Machine shops, foundries and forges still load castings, billets and full boxes of up to 130 kg by hand hoist. They want one arm to serve several machines around it. We are a specialist robot maker selling through dealers, and need a floor-mounted six-axis industrial arm for this work. A dealer's two fitters must be able to place it with an ordinary fork truck, bolt it down and service it with hand tools. Users fit their own gripper, hoses and valves. The control cabinet stands apart and is not part of this job.

Our shop welds, mills, turns, grinds, cuts and bends sheet, paints and assembles. Regular suppliers offer forgings, all common kinds of casting, extrusions, plastics, rubber, gears, springs, heat treatment and circuit boards.

| Need | Target or limit |
|---|---|
| Payload | 130 kg, centred up to 200 mm ahead of the tool face and 150 mm off its axis |
| Reach, turning axis to wrist centre | 2.9 m |
| Speed, axes 1 to 6 | 110, 110, 110, 190, 190, 230 °/s |
| Turn about the base | at least 320° |
| Wrist tilt | at least 100° either way |
| Repeatability | 0.1 mm |
| Mass without cabinet | at most 1,300 kg |
| Floor plot of the base, without plugs | 1.1 by 1.1 m |
| Fork truck tines | up to 150 by 60 mm |
| Tool face | ISO 9409-1-125-6-M10 |
| Supply | 400 V three-phase, 8 kW |
| Surroundings | 5 to 45 °C, dust, swarf, coolant mist |
| Safety | ISO 10218-1; joints can be freed by hand; turn can be limited by hard stops |
| Volume | 400 a year |
| Works cost without cabinet | at most €26,000 |

# The design

**What 130 kg at 2.9 m asks**

The payload weighs 1,275 N. With the wrist straight, its centre is 415 mm beyond the wrist centre: 215 to the tool face and 200 more. I choose a lower arm of 1,150 and a forearm of 1,470, whose line runs 250 above the elbow. The shoulder stands 340 ahead of the turning axis. With the arms opened to 150°, shoulder to wrist is 2,600, so the reach is 2,940.

**Keeping weight and moment off the shoulder**

| Choice | Option | Result |
|---|---|---|
| Elbow drive | Motor at the elbow | About 70 kg more at the elbow; axis 2 carries the payload at 3.0 m, 3.8 kN m |
| | **Motor at the shoulder, crank and parallel link** | Axis 2 feels the payload only at the elbow: 1,275 N × 1.15 m = 1.5 kN m |
| Balancing | None | About 4.0 kN m of load against 4.36 continuous |
| | Counterweight | 2,500 N m at 0.4 m needs 640 kg, which breaks the mass limit |
| | Gas cylinder | Compact, but dealers must recharge it |
| | **Coil springs in a can** | No gas to recharge |
| Wrist drives | Three motors at the elbow, nested shafts | Light tip, but special bevel gears at 400 a year |
| | **Motors 5 and 6 at the wrist** | 11 kg at 1.47 m costs axis 3 only 160 N m |

**Crank, link and bowl**

Crank and elbow lever are both 260 long. At its lowest the link's eye, 47 in radius, reaches 720 − 260 − 47 = 413 above the floor, 9 above the lip of the turret's bowl at 404. A 350 crank would cut through that lip.

Axis 3's peak torque of 11,000 N m puts 42 kN on the link when it stands square to the crank, and 85 kN at the 30° and 150° limits. The iron shank, 36 by 48, buckles at about 220 kN.

The link runs 75 off centre, between elbow bearings 166 apart. The one nearer the link takes 85 × 158/166 = 81 kN. Both are spherical roller bearings, because preloaded taper rollers would push the open fork apart. The crank's spigot uses the same bearing.

**The balancer**

Two nested springs give about 30 N/mm. With the arm level they pull 11 kN at a lever of 230 mm, which makes 2,500 N m. The pull passes through the shoulder axis with the arm near upright, where little help is needed.

**Six drives**

Loads at rest include estimated link masses.

| Axis | Motor, total ratio | Needed, N m | Continuous / peak, N m | Speed available, °/s |
|---|---|---|---|---|
| 1 | 5.5 kW, 190:1 | no gravity load | 3,130 / 7,840 | 110 |
| 2 | 5.5 kW, 171:1 | 1,850, worst near 60° forward | 4,360 / 11,000 | 123 |
| 3 | 5.5 kW, 171:1 | 3,400 | 4,360 / 11,000 | 123 |
| 4 | 2 kW, 123:1 | 600 | 740 / 2,150 | 219 |
| 5 | 1.8 kW, 118:1 | 590 | 650 / 1,700 | 229 |
| 6 | 1.8 kW, 81:1 | 1,275 × 0.15 = 190 | 440 / 1,100 | 333 |

All reducers are bought cycloidal units with their own main bearings, chosen for low play. Those of axes 1, 4 and 5 are hollow for the cables. Reducer 4's bearing holds the forearm against about 2.8 kN m at rest, where such a unit allows about 3.9. In motion the moment can double to 5.6, so at full load the controller's settings must cap the ramps of axes 1 to 3 to keep it under 3.9, which lengthens the cycle. Those ramps aren't worked out yet. The supplier must confirm the bearing for 5.6 in an emergency stop, or a larger unit must replace it.

The cost aim settles the range of bought parts: one motor type for the three main axes, one shoulder reducer type used twice, one wrist motor type used twice.

**A wrist hung on one side**

A forked wrist needs a second bearing and closes in motor 6. I hang the head on reducer 5 alone, so motor 6 stands in the open and the head tilts 120° either way. Motor 5 lies across the wrist and drives through a dry toothed belt. Its slots give 2 mm of adjustment either way. The corner between case and neck, which carries the head's load, has a 25 fillet.

**What is cast, turned and cut**

Welding the turret would mean jigging drums, cheeks and motor pads 400 times a year. Sand patterns are cheap enough at this volume and put those shapes in one piece. They ask for draft (1.5° here), cores, and machining only at the seats. Iron serves up to the elbow. Beyond it every kilogram loads axis 3, so the castings are aluminium.

| Pieces | Material | Process |
|---|---|---|
| Base, turret, motor plates, lower arm, crank, link, elbow housing, balancer can | ductile iron | sand cast, machined |
| Reducer ring, forearm, wrist body, side cover, head | aluminium A356 | sand cast, machined |
| Pinions | 16MnCr5 | hobbed, case-hardened, ground |
| Journals, pins, balancer rod, tool flange | 42CrMo4 | turned |
| Sleeves, piston, can cap | C45 | turned |
| Elbow caps | aluminium 6061-T6 | turned |
| Trunnion blocks | S355 | milled |
| Panel, floor plate, brackets, guide, nut bars | S235 | laser cut, some bent |
| Access plate | aluminium 5052 | laser cut |
| Gaskets | NBR | die cut |
| Cable cartridge, spring guide; belt guard | acetal | turned; laser cut |
| Balancer springs | spring steel | coiled, shot-peened, preset |
| Encoder board | FR4 | etched, placed |

**Cables inside, hoses outside**

The trunk rises through a sleeve on axis 1 and has 420 mm to twist in. It then runs through the lower arm, between the elbow's lugs and along the forearm. Motor 6 has its own harness, coiled under the side cover, so the wrist comes off at four plugs under a hatch. Two split rubber grommets close the belt's case to dust. Left open, the 39 bore through reducer 5 would let it in at the head, and the neck's 52 hole would let dust from the elbow reach the cable's hole and motor 5's slotted seat. Each grommet is 0.6 larger than the hole it fills, and its own hole is 1 smaller than its bundle: 7 on 8 at the head, 10 on 11 in the neck. Tapped holes on turret, arm and elbow take the user's hoses and valves.

**Assembly and service**

1. Fit reducer 1 and the turret to the base, then motor 1.
2. Hoist arm and crank between the cheeks; push in both shoulder reducers, then plates and motors.
3. Close the balancer under a press; with the arm upright, join its rod to the arm and fit its trunnions.
4. Hang the elbow on its journals, pin the link, and fit the axis 4 drive and forearm.
5. Thread the harness, then bolt on the wrist, built on the bench, and push the neck's grommet in through the hatch.
6. Grease, close the covers, and zero each axis with a two-pin gauge.

Two jack screws through the can's plug take the springs off the rod's pin for service.

**Check against the brief**

| Target | Verdict |
|---|---|
| Payload and its offsets | Drive torques met at rest on every axis, on estimated masses; axis 5 is closest, 590 of 650 N m, of which the payload alone makes 1,275 × 0.441 = 562. Reducer 4's bearing is open, as told above. To be worked out and tested: the crank's web and the bearings of reducers 5 and 6 |
| Reach 2.9 m | Met: 2.94 m |
| Speeds | Met by motor speed and ratio; axis 1 has under 1% spare |
| Turn 320° | Met: 360° |
| Tilt 100° | Met: 120° |
| Repeatability 0.1 mm | To be tested |
| Mass 1,300 kg | Met on the estimate of 1,165 kg; to be weighed |
| Plot 1.1 m square | Met: 876 by 911 mm |
| Tines 150 by 60 | Met: pockets 187 by 106 |
| Two fitters, hand tools | Not shown: the balance on the forks must be worked out, and the change of a 24 kg main motor tried |
| Tool face | Met: bolt circle, dowel hole, 80 mm pilot and 160 mm rim. A 180 rim would cover reducer 6's screws but stand 20 over the standard's, so axis 6's gauge reaches in to 160 |
| 8 kW | Not shown: lifting on axes 2 and 3 at full load and speed takes (1,850 + 3,400) × 1.92 = 10 kW before losses. The cycle's draw must be worked out, and the drives limited to suit |
| Surroundings | To be tested; the motors' maker must confirm their torque at 45 °C; grommets 0.6 over their holes and 1 under their bundles close the belt's case |
| ISO 10218-1 | Missed at the hard stops, the rest to be tested; a key-switched unit frees the brakes, and the base has holes for stop blocks, but no block is designed yet. Blocks, holes and the turret's striker must together stop the loaded arm from full speed |
| 400 a year | To be tested at the foundry |
| €26,000 | Not costed: parts prices and shop hours must be added up before release; shared motors, reducers and bearings and the sand castings serve it |

Weak spots that stay open:

- No riser can stand on the turret's drums and cheeks. Chills leave a risk of small voids, so the first castings must be X-rayed, and chills or walls changed where voids show.
- The polyurethane buffers stop a slow overrun, not a full-speed crash. Axes 2 and 3 need stops that halt the loaded arm from full speed; their stroke and the lugs behind them must be worked out, and may cost some degrees of travel, but at most 8° where axis 3 opens to 150°, or the reach drops below 2.9 m.
- The spring wire swings between about 280 and 900 MPa, so ordinary springs won't do. It is chrome-silicon, but its fatigue life must be worked out with the spring maker, and the wire or stroke changed if it falls short.
- The short crank is what makes the link's force so high at the ends of axis 3. The link's pins and both levers must be calculated for those 85 kN.

The model that follows doesn't yet have stops on axes 1 to 3 that halt the loaded arm from full speed. These, reducer 4's bearing, the springs' fatigue life, the strength of the link's pins and levers, and the costing hold up its release.

design.py (build123d, millimetres) builds the pieces and their assembly, and ends with product, the parts list, where each made piece names the folder of its shop programs. Its other words: bodies: what moves as one, the first standing still; joins: how the copies of a body hold; joints: a tree, each at 0 in the pose drawn; loops: pins that close a linkage; couples: gears, screws, belts and cables; springs: their two ends; order: each copy with the way it comes from, and how far; show: about six seconds of the product at work; stands: false if it is held, hung or bolted down; mounted: what a wall, door or bench holds; carries: the load of its use; yearly: how many are made in a year; spec: the ratings, loads, sizes and flows of such a product; drives: what moves each axis; tools: tool points with their payload; harnesses: wires and cables with their ends, holds and runs, cut to length; tolerances: datums, sizes and fits that matter, by piece. Part 1 of 4:

FILE: design.py
"""Six-axis parallel-link industrial arm: 130 kg payload, 2.9 m reach."""
import functools
import math
from collections import namedtuple

from build123d import *


X, Y, Z = Vector(1, 0, 0), Vector(0, 1, 0), Vector(0, 0, 1)  # x along the shoulder line, -y forward
Holes = namedtuple("Holes", "at out d depth kind sink", defaults=("plain", None))  # out: away from the metal; sink: counterbore, across and deep
Seat = namedtuple("Seat", "at out steps")  # a stepped bore: (across, deep) for each step
Gland = namedtuple("Gland", "at out bore radial", defaults=(False,))  # an O-ring's groove, in a face or round a pilot
Servo = namedtuple("Servo", "frame corner flange body length pilot pcd hole shaft shaft_length key key_at")


class Bearing(namedtuple("Bearing", "bore outside width cone cup", defaults=(None, None))):
    @property
    def seat(self):
        """The housing's bore grips the outer ring: N7."""
        return self.outside - 0.03

    @property
    def journal(self):
        """The shaft grips the inner ring: m6."""
        return self.bore + 0.02

    @property
    def sliding_seat(self):
        """The outer ring slides in by hand: H7."""
        return self.outside + 0.02

    @property
    def sliding_journal(self):
        """The inner ring slides on by hand: h5."""
        return self.bore - 0.01


def polar(r, angle, about=(0, 0)):
    return about[0] + r * math.cos(math.radians(angle)), about[1] + r * math.sin(math.radians(angle))


def facing(at, out, across=None):
    return Plane(at, x_dir=across or (Y if abs(out.X) > 0.9 else X), z_dir=out)


def ring(at, out, pcd, count, start=0):
    return [facing(at, out).from_local_coords(polar(pcd / 2, start + 360 * k / count)) for k in range(count)]


def place(at, out=Z, across=None):
    return Location(facing(at, out, across))


def oblong(u0, u1, v0, v1, r=0):
    return [(u0, v0, r), (u1, v0, r), (u1, v1, r), (u0, v1, r)]


def centred(size, at=(0, 0), r=0):
    return oblong(at[0] - size[0] / 2, at[0] + size[0] / 2, at[1] - size[1] / 2, at[1] + size[1] / 2, r)


# ---- Axes and pose
SHOULDER_Y, SHOULDER_Z = -340, 720
ARM_LENGTH, ELBOW_OFFSET, FOREARM_LENGTH, FLANGE_DROP = 1150, 250, 1470, 215
LEAN, DIP = 31.5, 2  # lower arm back from upright; forearm below level
CRANK_RADIUS, LINK_X = 260, 75  # the longest crank that clears the turret's bowl
ARM_BACK, ARM_FORWARD, FOLD_LIMIT, TILT_LIMIT = 75, 95, 30, 120
SHOULDER = Vector(0, SHOULDER_Y, SHOULDER_Z)
ARM_AT = Pos(SHOULDER) * Rot(-LEAN, 0, 0)
CRANK_AT = Pos(SHOULDER) * Rot(DIP, 0, 0)
LINK_AT = CRANK_AT * Pos(LINK_X, CRANK_RADIUS, 0) * Rot(-LEAN - DIP, 0, 0)
ELBOW_AT = ARM_AT * Pos(0, 0, ARM_LENGTH) * Rot(LEAN + DIP, 0, 0)
WRIST_AT = ELBOW_AT * Pos(0, -FOREARM_LENGTH, ELBOW_OFFSET)
HEAD_AT = WRIST_AT * Rot(-DIP, 0, 0)

# ---- Shop sizes
LEAD_IN, PILOT_PLAY, DRAFT = 0.8, 0.05, 1.5
EDGE_BREAK, CAST_BREAK = 0.5, 1  # cut edges that a hand meets are chamfered: on the machine, or in the mould where no tool reaches
SLOPE = math.tan(math.radians(DRAFT))
PITCH = {3: 0.5, 4: 0.7, 5: 0.8, 6: 1, 8: 1.25, 10: 1.5, 12: 1.75, 16: 2, 20: 2.5, 24: 2, 125: 2}
CAP_HEAD = {3: (5.5, 2.5), 4: (7, 3), 5: (8.5, 4), 6: (10, 5), 8: (13, 6), 10: (16, 8), 12: (18, 10), 16: (24, 14)}  # ISO 4762: head, key
DOWEL_D, DOWEL_LENGTH, DOWEL_DEPTH, DOWEL_POSITION = 10, 20, 10.2, 0.025
PIN_SHANK, PIN_HEAD, PIN_NECK = 10.02, 9.96, (8.2, 0.5)  # locating pins: the shank is pressed in, the other piece slips over the head, and a grinding relief parts the two
DIAMOND_LAND, DIAMOND_WAIST = 2, 8  # a diamond pin only sets the angle about a pilot or a dowel, toward which its head is relieved
CORD, GLAND_DEPTH, GLAND_WIDTH = 3, 2.4, 4  # O-rings are squeezed by 20% and fill 74% of their grooves
GASKET_SHEET, GASKET = 1.5, 1.2  # flat gaskets: as cut, and squeezed by 20%
BUFFER_D, BUFFER_HEIGHT, BUFFER_STUD, OVERRUN = 40, 30, (10, 14), 1.5  # the buffers are met so many degrees beyond the controller's limits

# ---- Bought units
MAIN_MOTOR = Servo(174, 116, 18, 218, 248, 114.3, 200, 13.5, 35, 70, (10, 8, 50), 40)
ROLL_MOTOR = Servo(114, 75, 12, 150, 172, 110, 130, 9, 24, 45, (8, 7, 28), 27)  # IEC 60072 flange FF130
WRIST_MOTOR = Servo(100, 66, 12, 150, 170, 95, 115, 9, 19, 35, (6, 6, 18), 23)  # IEC 60072 flange FF115
MOTOR_PILOT, SOCKET_SPACING, SOCKET_RISE, SOCKET_LENGTH = 3, 32, 17, 34
ELBOW_BEARING = Bearing(50, 90, 28)  # BS2-2210: spherical rollers follow the flexing ears and don't spread the open fork
LINK_BEARING = Bearing(40, 68, 19, 19, 14.5)  # ISO 355: 32008
CRANK_BEARING, GEAR_BEARING, PINION_BEARING = Bearing(50, 90, 28), Bearing(100, 125, 13), Bearing(40, 68, 15)  # BS2-2210, 6820, 6008
RATIO_1, RATIO_SHOULDER, RATIO_4, RATIO_WRIST = 35.6, 171, 36.75, 81
MODULE_1, PINION_1_TEETH, GEAR_1_TEETH = 2.5, 24, 128
MODULE_4, PINION_4_TEETH, GEAR_4_TEETH = 1.5, 23, 77  # the pinion's teeth pass its seal without touching the lip
BACKLASH, SEAL_WASHER = 0.1, 1.5
BELT_PITCH, BELT_WIDTH, MOTOR_PULLEY_TEETH, REDUCER_PULLEY_TEETH, BELT_CENTRES = 8, 12, 22, 32, 251.7  # 8M-720-12 with carbon cords: peak torque pulls 610 N
CLIP_WALL, CLIP_WIDTH, CLIP_REACH = 1.5, 12, 8
TRUNK_CLIP, ARM_CLIP, BRANCH_CLIP, HEAD_CLIP = 21, 13, 11, 8  # bundle diameters
BRACKET_WIDTH, BRACKET_FOOT, BRACKET_HEIGHT, BRACKET_SHEET, BRACKET_BEND = 56, 52, 58, 4, 4
HUB_BRACKET_HEIGHT = 175  # it gives the trunk 420 mm along axis 1 to twist in
HUB_TIE = Vector(8, BRACKET_SHEET + 7, 75)  # the cables of motors 1 and 3 are tied down here, below the link's lowest sweep
BRACKET_HOLES = Holes([Vector(x, 44, BRACKET_SHEET) for x in (-14, 14)], Z, 6.6, BRACKET_SHEET)


def bracket_tap(height):
    return Holes([Vector(18, 0, height - CLIP_WIDTH)], -Y, 4, BRACKET_SHEET, "tapped through")


def bracket_taps(at, depth, kind="tapped"):
    return Holes([(at * Pos(p.X, p.Y, 0)).position for p in BRACKET_HOLES.at], Plane(at).z_dir, 6, depth, kind)


def clip_tap(at, d):
    return Holes([(at * Pos(d / 2 + CLIP_REACH, 0, 0)).position], Plane(at).z_dir, 4, 9, "tapped")


def buffer_tap(at):
    return Holes([at.position], Plane(at).z_dir, BUFFER_STUD[0], BUFFER_STUD[1] + 3, "tapped")


def dowels(out, *places):
    return Holes(places, out, DOWEL_D, DOWEL_DEPTH, "reamed")


def gauge_hole(at, out, kind="reamed"):
    """Each axis has one on either side of its joint. It is zeroed where the two pins of a gauge drop into both"""
    return Holes([Vector(at)], out, 8, 10, kind)


def round_shoulder(x, r, turn, centre=SHOULDER):
    """A place so many degrees forward of the top of the shoulder line, and the way out from there."""
    out = Vector(0, *polar(1, 90 + turn))
    return centre + X * x + out * r, out


# ---- Base
FOOT_RADIUS, FOOT_RELIEF, FOOT_HEIGHT, FOOT_GAP, ANCHOR_PCD = 432, 348, 30, 112, 780
BASE_UNDERSIDE, BASE_ROOF, ROOF_WALL, BASE_TOP, BASE_SEAT, SEAT_UNDERSIDE = 20, 167, 19, 170, 165, 138
BASE_PLAN = [(135, -328), (303, -135), (303, 135), (135, 328), (-135, 328), (-303, 135), (-303, -135), (-135, -328)]
BASE_ROOM = [(x, y, 40) for x, y in ((126, -312), (226, -196), (226, 196), (126, 312), (-126, 312), (-226, 196), (-226, -196), (-126, -312))]
POCKET_OUTSIDE, POCKET_INSIDE, POCKET_LENGTH = (226, 438, 47, 178), (240, 427, 60, 166), 256  # fork pockets: x from, to; z from, to
NOSE_WIDTH, NOSE_Y, NOSE_TOP = 260, -400, 113
BOX_WIDTH, BOX_Y, BOX_TOP, BOX_WALL = 356, 462, 198, 18
PANEL_Z = (BASE_UNDERSIDE + BOX_TOP) / 2
CARRIER_1_D, CARRIER_1_PCD, CARRIER_1_HEIGHT = 340, 250, 120
SLEEVE_1_D, SLEEVE_1_BORE, SLEEVE_1_FLANGE, SLEEVE_1_PCD, SLEEVE_1_LENGTH, SLEEVE_FLANGE = 80, 70, 124, 106, 194, 6
LEDGE_Z, LEDGE_WIDTH, FLOOR_SHEET, FLOOR_PLAY = 26, 26, 3, 4  # a plate on a ledge shuts the base from below
FLOOR_SCREWS = [(sx * x, sy * y) for x, y in ((40, 297), (116, 296), (208, 192), (211, 64)) for sx in (-1, 1) for sy in (-1, 1)]
STOP_1_RADIUS, STOP_1_ANGLES = 250, range(240, 301, 15)  # blocks that narrow axis 1 to the user's cell bolt on here, and meet the turret's striker
BASE_BRACKET_AT = place((0, 171, 72), Y, -X)
BASE_BORE = Seat(Vector(0, 0, BASE_TOP), Z, ((CARRIER_1_D, BASE_TOP - BASE_SEAT), (SLEEVE_1_FLANGE, BASE_TOP - BASE_SEAT + SLEEVE_FLANGE)))
ANCHOR_HOLES = Holes([p for a in (33, 57) for p in ring((0, 0, FOOT_HEIGHT), Z, ANCHOR_PCD, 4, a)], Z, 26, FOOT_HEIGHT, "plain", (46, 2))
LOCATING_HOLES = Holes(ring((0, 0, FOOT_HEIGHT), Z, ANCHOR_PCD, 2, 135), Z, 25, FOOT_HEIGHT, "reamed through")
CARRIER_1_TAPS = Holes(ring((0, 0, BASE_SEAT), Z, CARRIER_1_PCD, 12, 15), Z, 16, 31, "tapped")
BASE_DOWEL = dowels(Z, Vector(CARRIER_1_PCD / 2, 0, BASE_SEAT))
SLEEVE_1_TAPS = Holes(ring((0, 0, BASE_SEAT - SLEEVE_FLANGE), Z, SLEEVE_1_PCD, 4, 45), Z, 5, 12, "tapped")
PANEL_TAPS = Holes([Vector(x, BOX_Y, PANEL_Z + z) for x in (-156, -52, 52, 156) for z in (-80, 80)], Y, 6, 15, "tapped")
SLEEVE_1_GLAND = Gland(Z * (BASE_SEAT - SLEEVE_FLANGE), Z, 85)
BASE_BRACKET_TAPS = bracket_taps(BASE_BRACKET_AT, 10)
FLOOR_TAPS = Holes([Vector(x, y, LEDGE_Z) for x, y in FLOOR_SCREWS], -Z, 5, BASE_UNDERSIDE + BOX_WALL - LEDGE_Z, "tapped through")
STOP_1_TAPS = Holes([Vector(*polar(STOP_1_RADIUS, a), BASE_ROOF) for a in STOP_1_ANGLES], Z, 16, 20, "tapped")
BASE_GAUGE = gauge_hole((0, 310, BOX_TOP), Z)
BASE_EARTH_TAP = Holes([BASE_BRACKET_AT.position + Vector(44, 0, 44)], Y, 5, 8, "tapped")
BASE_GREASE = Holes([Vector(*polar(68, 120), SEAT_UNDERSIDE)], -Z, 10, 10, "tapped")  # reached behind the panel: fresh grease rises from here through reducer 1 to the turret's ports
BASE_GREASE_WAY = Holes(BASE_GREASE.at, -Z, 6, BASE_SEAT - SEAT_UNDERSIDE)
BASE_TOOLING = Holes(ring((0, 0, BASE_ROOF), Z, 500, 2, 45), Z, 10, ROOF_WALL + 1, "tapped through")  # hold the casting on the machine, and are then tapped and plugged

# ---- Connector panel, in its own plane: z looks out of the base.
PANEL_WIDTH, PANEL_HEIGHT, PANEL_SHEET = 352, 176, 5
PANEL_AT = place((0, BOX_Y + GASKET, PANEL_Z), Y, -X)
POWER_SOCKET, RELEASE_UNIT, SIGNAL_SOCKET, BOARD_CENTRE, CELL_CENTRE, EARTH_STUD = (84, -34), (84, 32), (-16, -42), (-100, 0), (-22, 32), (6, -2)
UNIT_CUTOUT, UNIT_SCREWS, UNIT_DEPTH, SIGNAL_CUTOUT, SIGNAL_SCREWS = (110, 36), (124, 32), 16, 20, (20, 20)
BOARD_SIZE, BOARD_SCREWS, BOARD_THICKNESS, SPACER_LENGTH = (100, 100), (90, 90), 1.6, 12
CELL_D, CELL_LENGTH, HOLDER_D, HOLDER_DEPTH, HOLDER_NECK, HOLDER_SCREWS = 18.5, 50.5, 24, 36, 14, (26, 26)  # the cell is changed from outside, with the cabinet on
ENCODER_CORES = [("+5V", "red"), ("GND", "black"), ("SD{}+", "blue"), ("SD{}-", "violet"), ("VBAT", "orange"), ("GND", "brown"), ("SCREEN", "grey")]  # the last is the screen's drain wire
SIGNAL_CORES = [("+24V", "red"), ("GND", "black"), *((net.format(k), colour) for k in range(1, 7) for net, colour in ENCODER_CORES[2:4])]

# ---- Turret
TURRET_FOOT, TURRET_FLOOR, TURRET_RING = 250, 290, 235
BOWL_LOW, BOWL_HIGH, BOWL_WALL = (0, 285, 236), (-160, 910, 984), (22, 120)  # centre x, z, radius of the slanted cone; its wall, measured level at those two heights
BOWL_LIP, DECK_Z = 404, 381
CHEEK_INSIDE, CHEEK_OUTSIDE, CHEEK_RIM, CHEEK_WALL, DRUM_RADIUS = 220, 325, 258, 20, 188
CHEEK_SIDE = [(-412, 280), (420, 280), (420, DECK_Z), (41, DECK_Z, 12), (41, 560, 160), (-214, 852), (-470, 700), (-470, 600), (-412, 465)]
CHEEK_POCKET = [(-355, TURRET_FLOOR), (23, TURRET_FLOOR), (23, 553, 142), (-228, 840), (-355, 720)]
TAIL_LOW = (272, [(-215, -60), (-272, 150), (-272, 317), (-53, 317), (-53, -60)])
TAIL_HIGH = (352, [(-300, -110), (-CHEEK_OUTSIDE, 60), (-CHEEK_OUTSIDE, 350), (-53, 350), (-53, -110)])
BALANCER_X, TRUNNION_Y, TRUNNION_Z = -189, 338, 464
BLOCK_GAP, BLOCK_WIDTH, BLOCK_FOOT, BLOCK_SCREWS, PAD_FRONT, PAD_REAR = 86, 50, 27, 62, 218, 424
PAD_Z = TRUNNION_Z - BLOCK_FOOT
LIFTING_HOLE, CABLE_SLOT = (-228, 470, 46), (-156, 588, 38, 60)  # y, z, width, height
DOME_RADIUS, DOME_TOP, HUB_TOP = 188, 339, 357  # gear chamber of axis 1
MOTOR_1 = Vector(*polar(MODULE_1 * (PINION_1_TEETH + GEAR_1_TEETH) / 2, 258.75), 420)
MOTOR_PAD, MOTOR_PAD_THICKNESS = 176, 28
CASE_1_PCD, CASE_1_PILOT, CASE_1_ANGLES = 412, 380, (22.5, 37.5, 52.5, 67.5, 82.5, 97.5, 112.5, 127.5, 142.5, 157.5, 202.5, 217.5, 292.5, 307.5, 322.5, 337.5)
REDUCER_SEAT, REDUCER_FLANGE, REDUCER_PILOT, OUTPUT_D, OUTPUT_FACE, OUTPUT_PCD = 263, 38, 296, 250, 213, 200  # shoulder reducers
PLATE_D, PLATE_THICKNESS, PLATE_PAD, PLATE_PCD, PLATE_SCREWS, PLATE_RECESS = 352, 26, 30, 324, 24, 290
STOP_LUG_ANGLE, STOP_RADIUS, STOP_X, STOP_WIDTH = 26, 212, -246, 40
CRANK_LUG_ANGLE, CRANK_LUG_RADIUS, TAB_SIZE = 28, 212, 30
STOPS_AT = [Pos(SHOULDER) * Rot(STOP_LUG_ANGLE + way * (limit + OVERRUN), 0, 0) * place((STOP_X, -way * (STOP_WIDTH / 2 + BUFFER_HEIGHT), STOP_RADIUS), way * Y, -way * X) for way, limit in ((1, ARM_FORWARD), (-1, ARM_BACK))]
STRIKER_WIDTH, STRIKER_END = 50, STOP_1_RADIUS + 36
TURRET_BRACKET_AT = Pos(0, TRUNK_CLIP / 2 + CLIP_WALL, HUB_TOP)
GUIDE_X = MOTOR_1.X - MOTOR_PAD / 2  # the cable guide's face on the motor pad
GUIDE_OUTLINE, GUIDE_CLIP, GUIDE_SLOPE = [(-22, -11, 4), (22, -11, 4), (62, 100, 8), (40, 122, 8), (-22, 30, 20)], (45, 100), 141
GUIDE_AT = place((GUIDE_X - BRACKET_SHEET, -140, 406), X)
TURRET_CLIPS_AT = [*(place((x, -100, 470), out, Vector(0, *polar(1, 25))) for x, out in ((CHEEK_WALL - CHEEK_OUTSIDE, X), (CHEEK_INSIDE + 2, -X))),
                   place((-135, -35, DOME_TOP), Z, Vector(*polar(1, -75), 0))]  # in both cheeks, and under the balancer
TURRET_BORE = Seat(Vector(0, 0, TURRET_FOOT), -Z, ((CASE_1_PILOT, 14),))
HUB_BORE = Seat(Vector(0, 0, 322), -Z, ((GEAR_BEARING.sliding_seat, 16), (116, 19), (100, 29), (84, 36)))
MOTOR_1_BORE = Seat(MOTOR_1, Z, ((MAIN_MOTOR.pilot, 10), (90, 20)))
CHEEK_BORES = [Seat(SHOULDER + side * CHEEK_OUTSIDE, side, ((PLATE_D + 1, CHEEK_OUTSIDE - REDUCER_SEAT), (REDUCER_PILOT, CHEEK_OUTSIDE - CHEEK_INSIDE + 1))) for side in (-X, X)]
CHEEK_TAPS = [Holes(ring(SHOULDER + side * REDUCER_SEAT, side, PLATE_PCD, PLATE_SCREWS), side, 10, 21, "tapped") for side in (-X, X)]
CASE_1_HOLES = Holes([Vector(*polar(CASE_1_PCD / 2, a), TURRET_FLOOR) for a in CASE_1_ANGLES], Z, 13.5, TURRET_FLOOR - TURRET_FOOT, "plain", (22, 2))
MOTOR_1_TAPS = Holes(ring(MOTOR_1, Z, MAIN_MOTOR.pcd, 4, 45), Z, 12, MOTOR_PAD_THICKNESS, "tapped through")
BLOCK_TAPS = Holes([Vector(BALANCER_X + sx * (BLOCK_GAP + BLOCK_WIDTH / 2), TRUNNION_Y + sy * BLOCK_SCREWS, PAD_Z) for sx in (-1, 1) for sy in (-1, 1)], Z, 12, 24, "tapped")
TURRET_BRACKET_TAPS = bracket_taps(TURRET_BRACKET_AT, 10)
GUIDE_TAPS = Holes([(GUIDE_AT * Pos(u, 0, BRACKET_SHEET)).position for u in (-11, 11)], -X, 6, 10, "tapped")
TURRET_CLIP_TAPS = [clip_tap(at, BRANCH_CLIP) for at in TURRET_CLIPS_AT]
BUFFER_TAPS = [buffer_tap(at) for at in STOPS_AT]
TURRET_DOWEL = dowels(-Z, Vector(-CASE_1_PCD / 2, 0, TURRET_FOOT))
PAD_DOWELS = dowels(Z, *(Vector(at.X, (at.Y + TRUNNION_Y) / 2, PAD_Z) for at in BLOCK_TAPS.at))
TURRET_GAUGES = [gauge_hole((0, STRIKER_END, 275), Y), gauge_hole(*round_shoulder(13 - CHEEK_OUTSIDE, DRUM_RADIUS, STOP_LUG_ANGLE), "reamed through")._replace(depth=12),
                 gauge_hole(*round_shoulder(CHEEK_INSIDE + 12, DRUM_RADIUS + 4 + TAB_SIZE / 2, CRANK_LUG_ANGLE))]
TURRET_USER_TAPS = Holes([Vector(280, CHEEK_SIDE[3][0], z) for z in (430, 480)], Y, 8, 12, "tapped")  # turret, lower arm and elbow take the user's hose pack and valves
TURRET_GREASE = Holes([Vector(x, 110, DOME_TOP) for x in (70, -70)], Z, 10, 14, "tapped through")  # each gear chamber has a port to fill it and one to vent it
TURRET_DRAINS = Holes([Vector(BALANCER_X, 270, 288), Vector(130, -305, BOWL_LIP)], Z, 7, 80)  # from the trough's floor and the bowl's flat lip; they take the fixture's screws
TURRET_TOOLING = Holes([Vector(CHEEK_OUTSIDE, -125, 680), Vector(CHEEK_OUTSIDE, 365, 395)], X, 7, 2 * CHEEK_OUTSIDE)  # hold the casting on the machine
PLATE_BORE = Seat(Vector(0, 0, PLATE_PAD), Z, ((MAIN_MOTOR.pilot, 6), (72, 14), (56, PLATE_PAD)))
PLATE_BACK = Seat(Vector(0, 0, 0), -Z, ((PLATE_RECESS, 7),))
PLATE_HOLES = Holes(ring((0, 0, PLATE_THICKNESS), Z, PLATE_PCD, PLATE_SCREWS), Z, 11, PLATE_THICKNESS, "plain", (17.5, 11))
PLATE_TAPS = Holes(ring((0, 0, PLATE_PAD), Z, MAIN_MOTOR.pcd, 4, 45), Z, 12, 15, "tapped")
PLATE_GREASE = Holes(ring(Z * PLATE_THICKNESS, Z, 250, 2, 90), Z, 10, PLATE_THICKNESS - 7, "tapped through")

# ---- Lower arm: z along the arm, y to the rear
ARM_ROWS = [  # z, near x, far x, front y, rear y at the near side, rear y at the far side, corner radius
    (50, -214, 102, -181, 181, 181, 4), (160, -214, 88, -150, 184, 168, 8), (270, -214, 57, -129, 188, 146, 12),
    (380, -207, 38, -119, 174, 126, 16), (490, -196, 27, -121, 148, 110, 22), (600, -193, 43, -119, 150, 92, 26),
    (710, -191, 78, -111, 142, 70, 28), (820, -187, 114, -97, 128, 54, 28), (930, -179, 138, -87, 110, 50, 26),
    (1040, -170, 150, -84, 94, 62, 22), (ARM_LENGTH, -160, 158, -72, 72, 72, 14)]
ARM_WALL, ARM_END, ARM_FACE, LEG_INSIDE, ARM_FAR_FACE = 11, -62, -218, -158, 105
MOUTH_Y, MOUTH_Z = 68, 290  # the opening that clears motor 1
MOUTH_LIP = [(-100, -51), (-145, -34), (-250, -16)]  # it stays clear of motor 1 until the front buffer is squeezed flat
EAR_INSIDE, EAR_OUTSIDE, EAR_RADIUS, FORK_DECK = 100, 169, 76, 880
EAR_FILLET = 25  # round the root of the far ear, which takes the link's force
FORK_WINDOW = [(-EAR_INSIDE, 1300), (-EAR_INSIDE, 1085, 30), (-130, 1020, 50), (-104, 945, 40), (84, 945, 30), (EAR_INSIDE, 1060, 100), (EAR_INSIDE, 1300)]
ROD_PIN_RADIUS, ROD_PIN_ANGLE, ROD_PIN_D, ROD_EYE_WIDTH, CLEVIS_WIDTH = 235, -27, 25, 31, 54
ROD_PIN = Vector(BALANCER_X, *polar(ROD_PIN_RADIUS, ROD_PIN_ANGLE))
JOURNAL_D, JOURNAL_FLANGE, JOURNAL_THICKNESS, JOURNAL_PCD, CAP_D, CAP_HEIGHT, CAP_PCD = 76, 138, 12, 98, 150, 26, 128
ARM_CLIP_AT = place((LEG_INSIDE, *polar(100, 131)), X, Vector(0, *polar(1, 41)))
ARM_BRACKET_AT = Pos(-48, 20, FORK_DECK)
ARM_PILOT = Seat(Vector(ARM_FACE, 0, 0), -X, ((OUTPUT_D, -ARM_FACE - OUTPUT_FACE),))
ARM_BEARING_BORE = Seat(Vector(ARM_FAR_FACE, 0, 0), X, ((CRANK_BEARING.sliding_seat, 27.5), (80, 32)))  # 0.5 deeper than the ring sits: the two reducers locate arm and crank
EAR_BORES = [Seat(side * EAR_OUTSIDE + Z * ARM_LENGTH, side, ((JOURNAL_D, EAR_OUTSIDE - EAR_INSIDE + 1),)) for side in (-X, X)]
EAR_TAPS = [Holes(ring(seat.at, seat.out, JOURNAL_PCD, 6, 30), seat.out, 10, 20, "tapped") for seat in EAR_BORES]
ARM_TAPS = Holes(ring(-X * OUTPUT_FACE, -X, OUTPUT_PCD, 12, 15), -X, 16, 31, "tapped")
ARM_DOWEL = dowels(-X, Vector(-OUTPUT_FACE, OUTPUT_PCD / 2, 0))
CLEVIS_HOLE = Holes([ROD_PIN - X * CLEVIS_WIDTH / 2], -X, ROD_PIN_D, CLEVIS_WIDTH, "reamed through")
ARM_CLIP_TAP = clip_tap(ARM_CLIP_AT, ARM_CLIP)
ARM_EARTH_TAP = Holes([Vector(LEG_INSIDE, -15, 145)], X, 5, 8, "tapped")
ARM_BRACKET_TAPS = bracket_taps(ARM_BRACKET_AT, 14, "tapped through")
ARM_GAUGE = gauge_hole(*round_shoulder(STOP_X + 4, STOP_RADIUS + 19, STOP_LUG_ANGLE, Vector()))
ARM_USER_TAPS = Holes([Vector(-120, 152, 450), Vector(-120, 130, 750)], Y, 8, 12, "tapped")

# ---- Crank and link
CRANK_INSIDE, CRANK_OUTSIDE, LEVER_WIDTH, LEVER_RADIUS = 111, 218, 50, 42
EYE_WIDTH, EYE_RADIUS, EYE_NECK, SHIM = 42, 47, 130, 4
LINK_WIDTH, LINK_DEPTH = 36, 48  # the shank buckles at 220 kN; peak torque at the ends of axis 3 puts 85 kN on it
CRANK_BOSS, ELBOW_BOSS = LINK_X + EYE_WIDTH / 2 + SHIM, LINK_X - EYE_WIDTH / 2 - SHIM
CRANK_PILOT = Seat(X * CRANK_OUTSIDE, X, ((OUTPUT_D, CRANK_OUTSIDE - OUTPUT_FACE),))
CRANK_PIN_BORE = Seat(Vector(CRANK_BOSS, CRANK_RADIUS, 0), -X, ((LINK_BEARING.bore, LEVER_WIDTH + 1),))
CRANK_TAPS = Holes(ring(X * OUTPUT_FACE, X, OUTPUT_PCD, 12, 15), X, 16, 31, "tapped")
CRANK_DOWEL = dowels(X, Vector(OUTPUT_FACE, OUTPUT_PCD / 2, 0))
CRANK_TOOLING = Holes(ring(X * CRANK_INSIDE, -X, 308, 4, 45), -X, 7, 16)
SPIGOT_SHOULDER, SPIGOT_END, SPIGOT_BOSS = 106, 77, 29  # its bearing takes the link's whole force; the boss stays clear of that bearing's seal
CRANK_LUGS = [(CRANK_LUG_ANGLE, CRANK_LUG_RADIUS), (150, 202)]  # angle, radius; the first is the zeroing lug
CRANK_GAUGE = gauge_hole(*round_shoulder(CRANK_OUTSIDE - 20, CRANK_LUG_RADIUS, CRANK_LUG_ANGLE, Vector()))
FOLD_Z, FOLD_Y = polar(CRANK_RADIUS, FOLD_LIMIT - OVERRUN)  # axis 3 ends on two buffers on the lower arm: one meets the link's lower eye, the other the elbow's lever
FOLD_STOPS_AT = [place((LINK_X, FOLD_Y - EYE_RADIUS - BUFFER_HEIGHT, FOLD_Z + 4), Y), place((ELBOW_BOSS - LEVER_WIDTH / 2, FOLD_Y - LEVER_RADIUS - BUFFER_HEIGHT, ARM_LENGTH - FOLD_Z - 4), Y)]
FOLD_TAPS = [buffer_tap(at) for at in FOLD_STOPS_AT]
EYE_BORES = [[Seat(side * EYE_WIDTH / 2 + Z * z, side, ((LINK_BEARING.seat, LINK_BEARING.width), (60, EYE_WIDTH / 2 + 0.5))) for z in (0, ARM_LENGTH)] for side in (-X, X)]
LINK_TOOLING = Holes([Vector(LINK_WIDTH / 2, 0, z) for neck in (70, 100) for z in (neck, ARM_LENGTH - neck)], X, 7, LINK_WIDTH)  # hold the casting on the machine

# ---- Balancer: z along the can, from the trunnions toward the rod's eye
TRUNNION = Vector(BALANCER_X, TRUNNION_Y, TRUNNION_Z)
ROD_EYE = (ARM_AT * Pos(ROD_PIN)).position
ROD_REACH = (ROD_EYE - TRUNNION).length
CAN_AT = place(TRUNNION, (ROD_EYE - TRUNNION).normalized(), X)
CAN_RADIUS, CAN_TAIL_RADIUS, CAN_REAR, CAN_STEP = 82, 68, -275, -120
CAN_BORE, CAN_SEAT, CAN_NOSE, CAN_BAND, CAN_BAND_RADIUS = 122, 334, 358, 230, 77  # the band is turned with the bush's seat, and holds the can while it is bored
PLUG_THREAD, PLUG_LENGTH, PLUG_RELIEF, BORE_END = 125, 15, (125.6, 4), 290  # the cap is a steel plug, M125 x 2, that bears the springs if the rod lets go
ROD_D, ROD_THREAD, ROD_END_DEPTH, PISTON_FROM_EYE, PISTON_D, PISTON_THICKNESS = 30, 24, 58, 733, 121, 14
ROD_BUSH, BUSH_BOSS, BUSH_GRIP = (34, 40), 48, 0.04
ROD_END_TAP = Holes([-Z * 94], -Z, ROD_THREAD, 42)
SPRING_FITTED = CAN_SEAT + PISTON_FROM_EYE - ROD_REACH
# Together 30 N/mm and 3.7 kN of preload: 30% of the loaded arm's moment at 30 degrees forward, 48% at 60, and 2500 N m of 4000 at 90
# Their wire sees 900 MPa at full stroke: it is chrome-silicon, shot-peened and preset by the spring maker
SPRING_FREE, OUTER_SPRING, INNER_SPRING = 700, (118, 14, 17), (86, 10, 22.75)  # outside, wire, active coils; of opposite hands, with the gaps of EN 13906-1 at full stroke, packed with grease
SPRING_CORE = INNER_SPRING[0] - 2 * INNER_SPRING[1] - 2
TRUNNION_D, TRUNNION_BUSH, TRUNNION_BOSS, TRUNNION_FLANGE, TRUNNION_PCD = 25, (28, 15), 85, 52, 39
CAN_NOSE_BORE = Seat(Z * CAN_NOSE, Z, ((ROD_BUSH[0], ROD_BUSH[1] + 1), (31, BUSH_BOSS + 1)))
CAN_TRUNNION_BORES = [Seat(side * TRUNNION_BOSS, side, ((TRUNNION_BUSH[0], TRUNNION_BUSH[1]),)) for side in (-X, X)]
BLOCK_SIDE = [(-78, -BLOCK_FOOT), (78, -BLOCK_FOOT), (78, -7, 3), (48, -7, 11), (34, 44, 22), (-34, 44, 22), (-48, -7, 11), (-78, -7, 3)]
BLOCK_BORE = Holes([Z * BLOCK_WIDTH], Z, TRUNNION_D, BLOCK_WIDTH, "reamed through")
BLOCK_PIN_TAPS = Holes(ring(Z * BLOCK_WIDTH, Z, TRUNNION_PCD, 6), Z, 5, 12, "tapped")
BLOCK_DOWELS = dowels(-Y, *(Vector(s * BLOCK_SCREWS / 2, -BLOCK_FOOT, BLOCK_WIDTH / 2) for s in (-1, 1)))
BLOCK_HOLES = Holes([Vector(s * BLOCK_SCREWS, -3, BLOCK_WIDTH / 2) for s in (-1, 1)], Y, 13.5, BLOCK_FOOT - 3, "plain", (20, 5))

# ---- Elbow housing and axis 4: -y along the forearm, from the elbow pivot
HOUSING_HALF, HOUSING_WALL, HOUSING_FRONT, HOUSING_REAR, SHELF_Y, SHELF_Z, LUG_RADIUS, LUG_INSIDE, LUG_SEAT = 97, 14, -190, 16, 116, 135, 70, 60, 69
HOUSING_SIDE = [(-182, 70), (-150, 70, 20), (-58, -22), (50, -22), (85, 45, 20), (SHELF_Y, 62, 10), (SHELF_Y, SHELF_Z, 10), (HOUSING_REAR - 4, SHELF_Z, 40), (HOUSING_REAR - 4, 369, 10), (-182, 369)]
HOUSING_DRUM = [(170, 0), (170, 16, 4), (160, 17, 3), (159, 92, 30), (95, 120)]  # radius, distance behind the front face
ELBOW_LEVER = [(5, 220), (5, SHELF_Z - 8), (70, 45, 30), (CRANK_RADIUS - 14, -36), (CRANK_RADIUS + 20, 33)]
LEVER_HAUNCH = [(72, -30, 70, 48, 126), (SHELF_Y - 10, -76, 90, 54, 128), (208, 8, 40, -14, 70)]  # y; x from, to; z from, to: it spreads the link's pull to the side walls
LUG_WEB = [(10, -110), (130, -110), (130, 112), (70, 112), (10, 50)]  # the side walls are thicker from the lever to the lugs
GEAR_FLOOR, GEAR_WALL = -175, 14
MOTOR_4 = Vector(-45, HOUSING_REAR, ELBOW_OFFSET + 60)
RING_D, RING_LENGTH, RING_WALL, RING_SPIGOT, RING_PLAY, RING_PCD, RING_SCREWS = 326, 79, 30, 286, 0.15, 302, 16
CASE_4_D, CASE_4_FLANGE, CASE_4_PILOT, CASE_4_PCD, OUTPUT_4_D, OUTPUT_4_FACE = 272, 24, 230, 251, 216, 38
RING_AT = place((0, HOUSING_FRONT, ELBOW_OFFSET), -Y)
REDUCER_4_AT = RING_AT * Pos(0, 0, RING_LENGTH - RING_WALL)
FOREARM_AT = REDUCER_4_AT * Pos(0, 0, OUTPUT_4_FACE)
SLEEVE_4_D, SLEEVE_4_BORE, SLEEVE_4_FLANGE, SLEEVE_4_PCD, SLEEVE_4_LENGTH = 45, 39, 100, 86, 126
ELBOW_BRACKET_AT = place((-30, -2, SHELF_Z - HOUSING_WALL), -Z, -X)
HOUSING_BORE = Seat(RING_AT.position, -Y, ((RING_SPIGOT, 5 + GLAND_DEPTH),))
HOUSING_GLAND = Gland(RING_AT.position + Y * 5, -Y, RING_SPIGOT - 2 * CORD)  # the corner under the ring's spigot
SLEEVE_4_SEAT = Seat(Vector(0, GEAR_FLOOR, ELBOW_OFFSET), -Y, ((62, 9), (49, GEAR_WALL + 1)))
PINION_4_SEAT = Seat(Vector(MOTOR_4.X, GEAR_FLOOR, MOTOR_4.Z), -Y, ((PINION_BEARING.seat, 24), (62, 33), (46, 39)))
MOTOR_4_BORE = Seat(MOTOR_4, Y, ((ROLL_MOTOR.pilot, 5),))
LUG_BORES = [Seat(side * HOUSING_HALF, side, ((ELBOW_BEARING.seat, HOUSING_HALF - LUG_SEAT), (80, HOUSING_HALF - LUG_SEAT + 2))) for side in (-X, X)]
LEVER_BORE = Seat(Vector(ELBOW_BOSS, CRANK_RADIUS, 0), X, ((LINK_BEARING.bore, LEVER_WIDTH + 1),))
RING_TAPS = Holes(ring(RING_AT.position, -Y, RING_PCD, RING_SCREWS), -Y, 8, 17, "tapped")
MOTOR_4_TAPS = Holes(ring(MOTOR_4, Y, ROLL_MOTOR.pcd, 4, 45), Y, 8, 16, "tapped")
MOTOR_4_CABLE_HOLE = Holes([Vector(MOTOR_4.X, HOUSING_REAR - 4, 215)], Y, 30, HOUSING_WALL)  # motor 4's plugs pass it
ELBOW_BRACKET_TAPS = bracket_taps(ELBOW_BRACKET_AT, HOUSING_WALL + 3, "tapped through")
HOUSING_TOOLING = Holes(ring(RING_AT.position, -Y, RING_PCD + 2, 2, 180 / RING_SCREWS), -Y, 7, 98)  # hold the casting on the machine
HOUSING_GAUGE = gauge_hole((HOUSING_DRUM[0][0] + 6, HOUSING_FRONT + 11, ELBOW_OFFSET), X)
VALVE_PAD = Vector(HOUSING_HALF + 7, -32, 250)
VALVE_TAPS = Holes([VALVE_PAD + Vector(0, y, z) for y, z, _ in centred((40, 80))], X, 8, 12, "tapped")
RING_BORE = Seat(Vector(0, 0, -5), -Z, ((CASE_4_D + 4, RING_LENGTH - RING_WALL + 5), (CASE_4_PILOT, RING_LENGTH + 6)))
RING_HOLES = Holes(ring(Z * RING_LENGTH, Z, RING_PCD, RING_SCREWS), Z, 9, RING_LENGTH, "plain", (14.5, 12))
RING_TOOLING = Holes(ring((0, 0, 0), -Z, RING_PCD, RING_SCREWS // 2), -Z, 15, 6)  # the fixture's screws lie sunk in every other hole while the joint is faced
CASE_4_TAPS = Holes(ring(Z * (RING_LENGTH - RING_WALL), -Z, CASE_4_PCD, 12, 15), -Z, 10, 19, "tapped")
RING_GREASE = [Holes([Vector(*polar(RING_D / 2 + 1, a), 14)], Vector(*polar(1, a), 0), 10, 27, "tapped through") for a in (78.75, -56.25)]

# ---- Forearm: z forward from the face of reducer 4
ROOT_D, ROOT_THICKNESS, ROOT_PCD, ROOT_SCREWS, RIB_RADIUS, RIB_END, RIB_GAP = 260, 24, 194, 10, 110, 140, 34
TUBE_ROOT, TUBE_TIP, TUBE_WALL = 84, 78, 10  # radii
JOINT_SQUARE, JOINT_THICKNESS, JOINT_PCD, JOINT_SPIGOT, WRIST_LENGTH = 168, 22, 190, 142, 565
TUBE_LENGTH = FOREARM_LENGTH - WRIST_LENGTH + FOREARM_AT.position.Y
ROOT_PILOT = Seat(Vector(0, 0, -5), -Z, ((OUTPUT_4_D, 5),))
TIP_PILOT = Seat(Z * TUBE_LENGTH, Z, ((JOINT_SPIGOT, 6),))
ROOT_HOLES = Holes(ring(Z * ROOT_THICKNESS, Z, ROOT_PCD, ROOT_SCREWS, 9), Z, 11, ROOT_THICKNESS)
ROOT_DOWEL = dowels(-Z, Vector(*polar(ROOT_PCD / 2, 27), 0))
JOINT_DOWEL_PCD, JOINT_DOWEL_ANGLE, JOINT_WASHER, JOINT_SKIM = 168, 30, 2.5, 1.5  # two round locating pins back up the screws' friction against the torque of axis 4; the flange's back is turned under the washers
TIP_DOWELS = dowels(Z, *ring(Z * TUBE_LENGTH, Z, JOINT_DOWEL_PCD, 2, JOINT_DOWEL_ANGLE))
TIP_BRACKET_AT = Pos(0, 0, TUBE_LENGTH - 70)
TIP_BRACKET_TAPS = bracket_taps(TIP_BRACKET_AT, 12, "tapped through")
ROOT_GAUGE = gauge_hole((ROOT_D / 2, 0, 8), X)
JOINT_HOLES = Holes(ring(Z * (TUBE_LENGTH - JOINT_THICKNESS), -Z, JOINT_PCD, 4, 45), -Z, 13.5, JOINT_THICKNESS)

# ---- Wrist: y back along the forearm, from the wrist centre
COVER_SIDE = [(-128, 146, 126), (-128, -146, 126), (258, -94, 50), (322, -48, 40), (322, 48, 40), (258, 94, 50)]
COVER_FACE, COVER_JOINT, COVER_WALL, COVER_RIM, BELT_FLOOR, WRIST_SEAT, CASE_INSIDE = -200, -172, 5, 17, -157, -145, -112
COVER_SCREWS = [(-119, 0), (8, 118), (8, -118), (130, 102), (130, -102), (248, 85), (248, -85)]
WRIST_ROWS = [(178, -162, 66, 98, 24), (250, -164, 76, 88, 28), (322, -150, 78, 76, 32), (395, -104, 78, 72, 42), (470, -79, 76, 72, 54), (548, -76, 76, 75, 62)]  # y, near x, far x, half height, corner radius
WRIST_WALL, HATCH_X, HATCH_Y, HATCH_OPENING, HATCH_SIZE, HATCH_SHEET = 8, 84, 308, (230, 112), (258, 140), 3
NECK_FILLET, HATCH_FRONT_CORNER, HATCH_REAR_CORNER = 25, 30, 45  # the head's load passes the corner between case and neck, and runs round the hatch
MOTOR_5 = Vector(WRIST_SEAT, BELT_CENTRES, 0)
CASE_5_D, CASE_5_FLANGE, CASE_5_PILOT, CASE_5_PCD, OUTPUT_5_D, OUTPUT_5_FACE, OUTPUT_5_PCD = 222, 24, 140, 202, 150, 58, 122
PULLEY_FACE, PULLEY_WIDTH, PULLEY_PCD, BELT_TAKE_UP = 15, 16, 59, 2
CARTRIDGE_D, CARTRIDGE_BORE, CARTRIDGE_FLANGE, CARTRIDGE_PCD, CARTRIDGE_LENGTH = 45, 39, 74, 62, 102  # it ends flush with the belt guard, 4 beyond the pulley
GUARD_X, GUARD_SHEET = WRIST_SEAT - PULLEY_FACE - PULLEY_WIDTH - 2, 2  # a plate parts belt and pulley from the loop of motor 6's cable
GUARD_OUTLINE, GUARD_OPENING = [(-107, 122, 105), (-107, -122, 105), (200, -80, 10), (200, 80, 10)], oblong(116, 186, -20, 26, 12)
GUARD_TAPS = Holes([Vector(GUARD_X, y, s * z) for y, z in ((-80, 33), (184, 62)) for s in (-1, 1)], -X, 4, 9, "tapped")
NUT_BAR, NUT_BAR_SHEET = [(-50, 32, 4), (-32, 32, 4), (-32, 49, 1), (32, 49, 1), (32, 32, 4), (50, 32, 4), (50, 55, 8), (-50, 55, 8)], 8  # motor 5 is slackened and clamped from the belt's side alone
NUT_BAR_TAPS = Holes(ring(Z * NUT_BAR_SHEET, Z, WRIST_MOTOR.pcd, 4, 45)[:2], Z, 8, NUT_BAR_SHEET, "tapped through")
BELT_CLIP_AT = place((GUARD_X - GUARD_SHEET, 92, 44), -X, Vector(0, *polar(1, 52)))
NECK_CLIP_AT = place((10, 345, 32), X, Z)  # under the hatch, beside the plugs of the head's harness
HEAD_PASS, NECK_PASS, NECK_HOLE = Vector(-125, 0, 6), Vector(3, 550, -5), 52  # where the cables pass the two grommets that keep dust from the belt
WRIST_BORE = Seat(Vector(CASE_INSIDE, 0, 0), X, ((CASE_5_D + 4, CASE_INSIDE - WRIST_SEAT), (CASE_5_PILOT, CASE_INSIDE - BELT_FLOOR + 1)))
MOTOR_5_BORE = Seat(Vector(BELT_FLOOR, BELT_CENTRES, 0), -X, ((WRIST_MOTOR.pilot + 0.3, 16),))
MOTOR_5_SLOTS = ring(MOTOR_5_BORE.at, -X, WRIST_MOTOR.pcd, 4, 45)
CASE_5_TAPS = Holes(ring(X * WRIST_SEAT, X, CASE_5_PCD, 8), X, 10, 25, "tapped through")
COVER_TAPS = Holes([Vector(COVER_JOINT, y, z) for y, z in COVER_SCREWS], -X, 5, 13, "tapped")
COVER_HOLES = Holes([Vector(COVER_FACE, y, z) for y, z in COVER_SCREWS], -X, 5.5, COVER_JOINT - COVER_FACE, "plain", (10, 13))
HATCH_SCREWS = [(u, v) for u in (-108, -36, 36, 108) for v in (-63, 63)]
HATCH_TAPS = Holes([Vector(HATCH_X, HATCH_Y + u, v) for u, v in HATCH_SCREWS], X, 5, 11, "tapped")
JOINT_TAPS = Holes(ring(Y * WRIST_LENGTH, Y, JOINT_PCD, 4, 45), Y, 12, JOINT_THICKNESS + 14, "tapped through")
WRIST_DOWELS = dowels(Y, *ring(Y * WRIST_LENGTH, Y, JOINT_DOWEL_PCD, 2, -JOINT_DOWEL_ANGLE))
WRIST_GAUGE = gauge_hole((-151, 0, 128), Z)
PILLAR_TAPS = GUARD_TAPS._replace(at=[*GUARD_TAPS.at, clip_tap(BELT_CLIP_AT, HEAD_CLIP).at[0] + X * GUARD_SHEET])
NECK_CLIP_TAP = clip_tap(NECK_CLIP_AT, HEAD_CLIP)
WRIST_TOOLING = Holes([Vector(CASE_INSIDE, 146, z) for z in (-64, 64)], X, 7, CASE_INSIDE - BELT_FLOOR)  # hold the casting on the machine, and are then tapped and plugged
WRIST_PLUG_TAPS = Holes(WRIST_TOOLING.at, X, 10, 13, "tapped")

# ---- Head and axis 6: z up, from the wrist centre
HEAD_RADIUS, HEAD_DISC, HEAD_BACK, HEAD_RECESS, HEAD_WALL, HEAD_FLOOR, HEAD_BAND, HEAD_UNDERSIDE = 107, 125, -109, -92, -64, -100, -130, -145
HEAD_SIDE = [(-120, -160), (120, -160), (120, -86), (62, -78, 120), (-2, -50, 70), (-44, 28, 200), (-86, 135), (-120, 135)]
HEAD_SEAT = WRIST_SEAT + OUTPUT_5_FACE
CASE_6_D, CASE_6_LENGTH, CASE_6_PILOT, CASE_6_PCD, OUTPUT_6_D, OUTPUT_6_FACE, OUTPUT_6_PCD = 174, 30, 134, 156, 138, 48, 104
FLANGE_D, FLANGE_SKIRT = 160, 16  # the rim is that of ISO 9409-1
FLANGE_THICKNESS = FLANGE_DROP + HEAD_UNDERSIDE - OUTPUT_6_FACE
REDUCER_6_AT = place(Z * HEAD_UNDERSIDE, -Z)
HEAD_CLIP_AT = place((HEAD_WALL, 31, -31), X, Vector(0, 1, 1).normalized())
HEAD_PILOT = Seat(X * HEAD_RECESS, -X, ((OUTPUT_5_D, HEAD_SEAT - HEAD_RECESS),))
CARTRIDGE_SEAT = Seat(X * HEAD_WALL, X, ((CARTRIDGE_FLANGE + 1, 14), (CARTRIDGE_D + 0.2, 24)))
HEAD_BORE = Seat(Z * HEAD_UNDERSIDE, -Z, ((CASE_6_PILOT, 15), (WRIST_MOTOR.pilot, 49)))
HEAD_HOLES = Holes(ring(X * HEAD_WALL, X, OUTPUT_5_PCD, 8), X, 11, HEAD_WALL - HEAD_SEAT, "plain", (17.5, 11))
HEAD_DOWEL = dowels(-X, Vector(HEAD_SEAT, *polar(OUTPUT_5_PCD / 2, 112.5)))
CARTRIDGE_TAPS = Holes(ring(X * (HEAD_WALL - 14), X, CARTRIDGE_PCD, 3, 15), X, 4, 9, "tapped through")
MOTOR_6_TAPS = Holes(ring(Z * HEAD_FLOOR, Z, WRIST_MOTOR.pcd, 4, 45), Z, 8, 16, "tapped")
CASE_6_TAPS = Holes(ring(Z * HEAD_UNDERSIDE, -Z, CASE_6_PCD, 8, 22.5), -Z, 8, 18, "tapped")
HEAD_CLIP_TAP = clip_tap(HEAD_CLIP_AT, HEAD_CLIP)
HEAD_GAUGES = [gauge_hole((HEAD_BACK + 9, 0, HEAD_DISC), Z, "reamed through"), gauge_hole((HEAD_RADIUS, 0, -116), X)]
FLANGE_GAUGE = gauge_hole((FLANGE_D / 2, 0, 6), X)._replace(depth=8)  # it ends short of the flange's bore and the tool's dowel hole
FLANGE_DOWEL = dowels(-Z, -X * OUTPUT_6_PCD / 2)
FLANGE_HOLES = Holes(ring(Z * FLANGE_THICKNESS, Z, OUTPUT_6_PCD, 12, 15), Z, 9, FLANGE_THICKNESS, "plain", (14.5, 9))
TOOL_TAPS = Holes(ring(Z * FLANGE_THICKNESS, Z, 125, 6, 30), Z, 10, 15, "tapped")  # ISO 9409-1-125-6-M10
TOOL_DOWEL = Holes([Vector(62.5, 0, FLANGE_THICKNESS)], Z, 10, 12, "reamed")  # ISO 9409-1: 10 H7
TOOL_PILOT = 80  # ISO 9409-1: H7

# ---- Turned pieces: (across, from, to) for each step. A fit's play comes off the shaft.
SLEEVE_1 = [(SLEEVE_1_FLANGE - PILOT_PLAY, 0, SLEEVE_FLANGE), (SLEEVE_1_D, SLEEVE_FLANGE, SLEEVE_1_LENGTH)]
SLEEVE_4 = [(SLEEVE_4_FLANGE, -SLEEVE_FLANGE, 0), (72 - PILOT_PLAY, 0, 9), (SLEEVE_4_D, 9, SLEEVE_4_LENGTH)]
CARTRIDGE = [(CARTRIDGE_FLANGE, -4, 0), (CARTRIDGE_D, 0, CARTRIDGE_LENGTH)]
PINION_1 = [(MODULE_1 * (PINION_1_TEETH + 2), -130, -101), (52, -101, -80), (70, -80, -6)]
PINION_4 = [(MODULE_4 * (PINION_4_TEETH + 2), -219, -197), (30, -197, -182), (PINION_BEARING.sliding_journal, -182, -152), (32, -152, -62), (39, -62, -5)]
PINION_1_BORE, PINION_4_BORE, PINION_1_SCREW, PINION_4_SCREW = 72, 48, -116, -27  # depths of the bores; heights of the screws
ELBOW_SHIM, CONE_GAP = 1, EYE_WIDTH - 2 * LINK_BEARING.width  # shim packs, picked to take up the elbow's end play and to preload the link's taper roller bearings
JOURNAL_BODY = EAR_OUTSIDE - LUG_SEAT - ELBOW_BEARING.width - ELBOW_SHIM
JOURNAL = [(JOURNAL_FLANGE, -JOURNAL_THICKNESS, 0), (JOURNAL_D - 0.03, 0, JOURNAL_BODY), (ELBOW_BEARING.sliding_journal, JOURNAL_BODY, EAR_OUTSIDE - LUG_SEAT)]  # it slides into its bearing, which already lies in the housing
LINK_GRIP = EYE_WIDTH + SHIM + LEVER_WIDTH
LINK_WASHER_BORE, LINK_WASHER_D, LINK_WASHER = 21, 50, 6  # DIN 6340: it bridges the lever's bore, and its nut clamps the cones with 150 N m
LINK_PIN = [(52, -4, 0), (LINK_BEARING.sliding_journal, 0, LINK_GRIP - 6), (16.4, LINK_GRIP - 6, LINK_GRIP - 1), (20, LINK_GRIP - 1, LINK_GRIP + LINK_WASHER + 27)]
TRUNNION_PIN = [(TRUNNION_FLANGE, -5, 0), (TRUNNION_D - 0.04, 0, BLOCK_WIDTH + 15)]
ROD_PIN_STEPS = [(32, -3, 0), (ROD_PIN_D - 0.03, 0, CLEVIS_WIDTH + 3.6)]
CIRCLIP_GROOVE = (23.9, CLEVIS_WIDTH + 0.1, CLEVIS_WIDTH + 1.4)  # DIN 471
ROD_TIP = PISTON_FROM_EYE - ROD_END_DEPTH
NUT_WELL = 28  # the piston's nut lies within the inner spring
BALANCER_ROD = [(20, -PISTON_THICKNESS, NUT_WELL - 5), (16.4, NUT_WELL - 5, NUT_WELL), (ROD_D - 0.06, NUT_WELL, ROD_TIP - 60), (21, ROD_TIP - 60, ROD_TIP - 55), (ROD_THREAD, ROD_TIP - 55, ROD_TIP)]
PISTON = [(PISTON_D, -PISTON_THICKNESS, 0), (SPRING_CORE, 0, NUT_WELL + 8)]
WEAR_WIDTH, WEAR_THICKNESS = 9.7, 1.5
WEAR_GROOVE = (CAN_BORE - 2 * WEAR_THICKNESS - 0.1, -12, WEAR_WIDTH - 11.9)
SPRING_GUIDE = [(SPRING_CORE, PISTON[1][2], 255)]  # it keeps the inner spring straight
SPRING_GUIDE_BORE = Seat(Z * SPRING_GUIDE[0][1], -Z, ((ROD_D - 0.15, 50),))
SPRING_GUIDE_HOLE = Holes([Z * SPRING_GUIDE[0][2]], Z, ROD_D + 2, 170)
PISTON_BORE = Seat(Z * (NUT_WELL + 8), Z, ((ROD_D, 8), (21, 9 + PISTON_THICKNESS)))
PISTON_WELL = Seat(-Z * PISTON_THICKNESS, -Z, ((46, NUT_WELL),))
CAN_CAP = [(PLUG_THREAD, -PLUG_LENGTH, 0)]
CAP_TOP, CAP_EDGE = CAP_HEIGHT - JOURNAL_THICKNESS, 4
CAP_BORE = Seat(Z * (0.5 - JOURNAL_THICKNESS), -Z, ((JOURNAL_FLANGE + 0.3, JOURNAL_THICKNESS - 0.5), (117, JOURNAL_THICKNESS + 10.5)))
FLANGE_BORE = Seat(-Z * FLANGE_SKIRT, -Z, ((OUTPUT_6_D, FLANGE_SKIRT),))
TOOL_BORE = Seat(Z * FLANGE_THICKNESS, Z, ((TOOL_PILOT, FLANGE_THICKNESS + 1),))
SLEEVE_1_HOLES = Holes(ring(Z * SLEEVE_FLANGE, Z, SLEEVE_1_PCD, 4, 45), Z, 5.5, SLEEVE_FLANGE)
SLEEVE_4_HOLES = Holes(ring(-Z * SLEEVE_FLANGE, -Z, SLEEVE_4_PCD, 4, 45), -Z, 5.5, SLEEVE_FLANGE)
CARTRIDGE_HOLES = Holes(ring(-Z * 4, -Z, CARTRIDGE_PCD, 3, 15), -Z, 4.5, 4)
PINION_1_HOLE = Holes([Z * PINION_1[0][1]], -Z, 13.5, 60, "plain", (20, PINION_1_SCREW - PINION_1[0][1]))
PINION_4_TAP = Holes([Vector(0, PINION_4[-1][0] / 2, PINION_4_SCREW)], Y, 6, 8, "tapped through")
JOURNAL_HOLES = Holes(ring(-Z * JOURNAL_THICKNESS, -Z, JOURNAL_PCD, 6, 30), -Z, 11, JOURNAL_THICKNESS)
JOURNAL_TAPS = Holes(ring(-Z * JOURNAL_THICKNESS, -Z, CAP_PCD, 3, 180), -Z, 4, JOURNAL_THICKNESS, "tapped through")
LINK_PIN_TAPS = Holes(ring(Z * LINK_PIN[0][1], -Z, 24, 2), -Z, 6, 10, "tapped")  # for the bar that holds the pin against its nut, and draws it
JOURNAL_PULLER = Holes([-Z * JOURNAL_THICKNESS], -Z, 12, 20, "tapped")
CAP_HOLES = Holes(ring(Z * CAP_TOP, Z, CAP_PCD, 3, 180), Z, 4.5, CAP_TOP, "plain", (8, 4.5))
TRUNNION_HOLES = Holes(ring(-Z * 5, -Z, TRUNNION_PCD, 6), -Z, 5.5, 5)
CAN_CAP_TAPS = Holes(ring(Z * 0, Z, 84, 2), Z, 12, PLUG_LENGTH, "tapped through")  # vents; for the pin spanner, and for two jack screws that take the springs off the rod's pin
GUIDE_CLIP_AT = GUIDE_AT * place((*GUIDE_CLIP, 0), -Z, Vector(*polar(1, GUIDE_SLOPE + 90), 0))


# ---- Features that many pieces share
PLANES = {"x": lambda a: Plane.YZ.offset(a), "y": lambda a: Plane.XZ.offset(-a), "z": lambda a: Plane.XY.offset(a)}


def outline(points, plane=Plane.XY):
    """A closed line through (u, v) corners; a third number rounds that corner."""
    corners, turns = [plane.from_local_coords(tuple(p[:2])) for p in points], []
    for k, (p, at) in enumerate(zip(points, corners)):
        back, on = (corners[k - 1] - at).normalized(), (corners[(k + 1) % len(points)] - at).normalized()
        r, half = p[2] if len(p) > 2 else 0, math.radians(back.get_angle(on)) / 2
        turns.append([at + back * (r / math.tan(half)), at + (back + on).normalized() * (r / math.sin(half) - r), at + on * (r / math.tan(half))] if r else [at])
    edges = []
    for turn, following in zip(turns, turns[1:] + turns[:1]):
        edges += [Edge.make_three_point_arc(*turn)] if len(turn) > 1 else []
        edges.append(Edge.make_line(turn[-1], following[0]))
    return Wire(edges)


def corners_of(size, at=(0, 0), z=0):
    return [Vector(u, v, z) for u, v, _ in centred(size, at)]


def prism(points, axis, start, end, taper=0, edge=0, inset=0):
    """An outline drawn along x (y, z), y (x, z) or z (x, y); edge rounds the rim at its end."""
    way, line = {"x": X, "y": Y, "z": Z}[axis] * math.copysign(1, end - start), outline(points, PLANES[axis](start))
    with BuildPart() as bar:
        section = Face(line.offset_2d(-inset) if inset else line)
        extrude(section if section.normal_at().dot(way) > 0 else -section, amount=abs(end - start), taper=taper)
        if edge:
            fillet(bar.faces().sort_by(Axis((0, 0, 0), way))[-1].edges(), edge)
    return bar.part


def turned(profile, at=(0, 0, 0), out=Z):
    """A (radius, height) profile turned about the line through at."""
    plane = facing(at, out)
    with BuildPart() as round_part:
        revolve(Face(outline(profile, Plane(plane.origin, x_dir=plane.x_dir, z_dir=-plane.y_dir))), axis=Axis(at, out))
    return round_part.part


def rod(r, start, end, at=(0, 0, 0), out=Z, bore=0, edge=0):
    return turned([(bore, start), (r, start, edge), (r, end, edge), (bore, end)], at, out)


def lofted(lines, ruled=False):
    with BuildPart() as skin:
        loft([Face(line) for line in lines], ruled=ruled)
    return skin.part


def shaft_line(steps, lead_in=LEAD_IN):
    """The outside of a stepped shaft, (across, from, to) for each step, with a lead-in on every outer corner."""
    line = []
    for k, (d, start, end) in enumerate(steps):
        before, after = steps[k - 1][0] if k else 0, steps[k + 1][0] if k + 1 < len(steps) else 0
        line += [(d / 2 - lead_in, start), (d / 2, start + lead_in)] if before < d else [(d / 2, start)]
        line += [(d / 2, end - lead_in), (d / 2 - lead_in, end)] if after < d else [(d / 2, end)]
    return line


def shaft(steps, bore=0):
    return turned([(bore / 2, steps[0][1]), *shaft_line(steps), (bore / 2, steps[-1][2])])
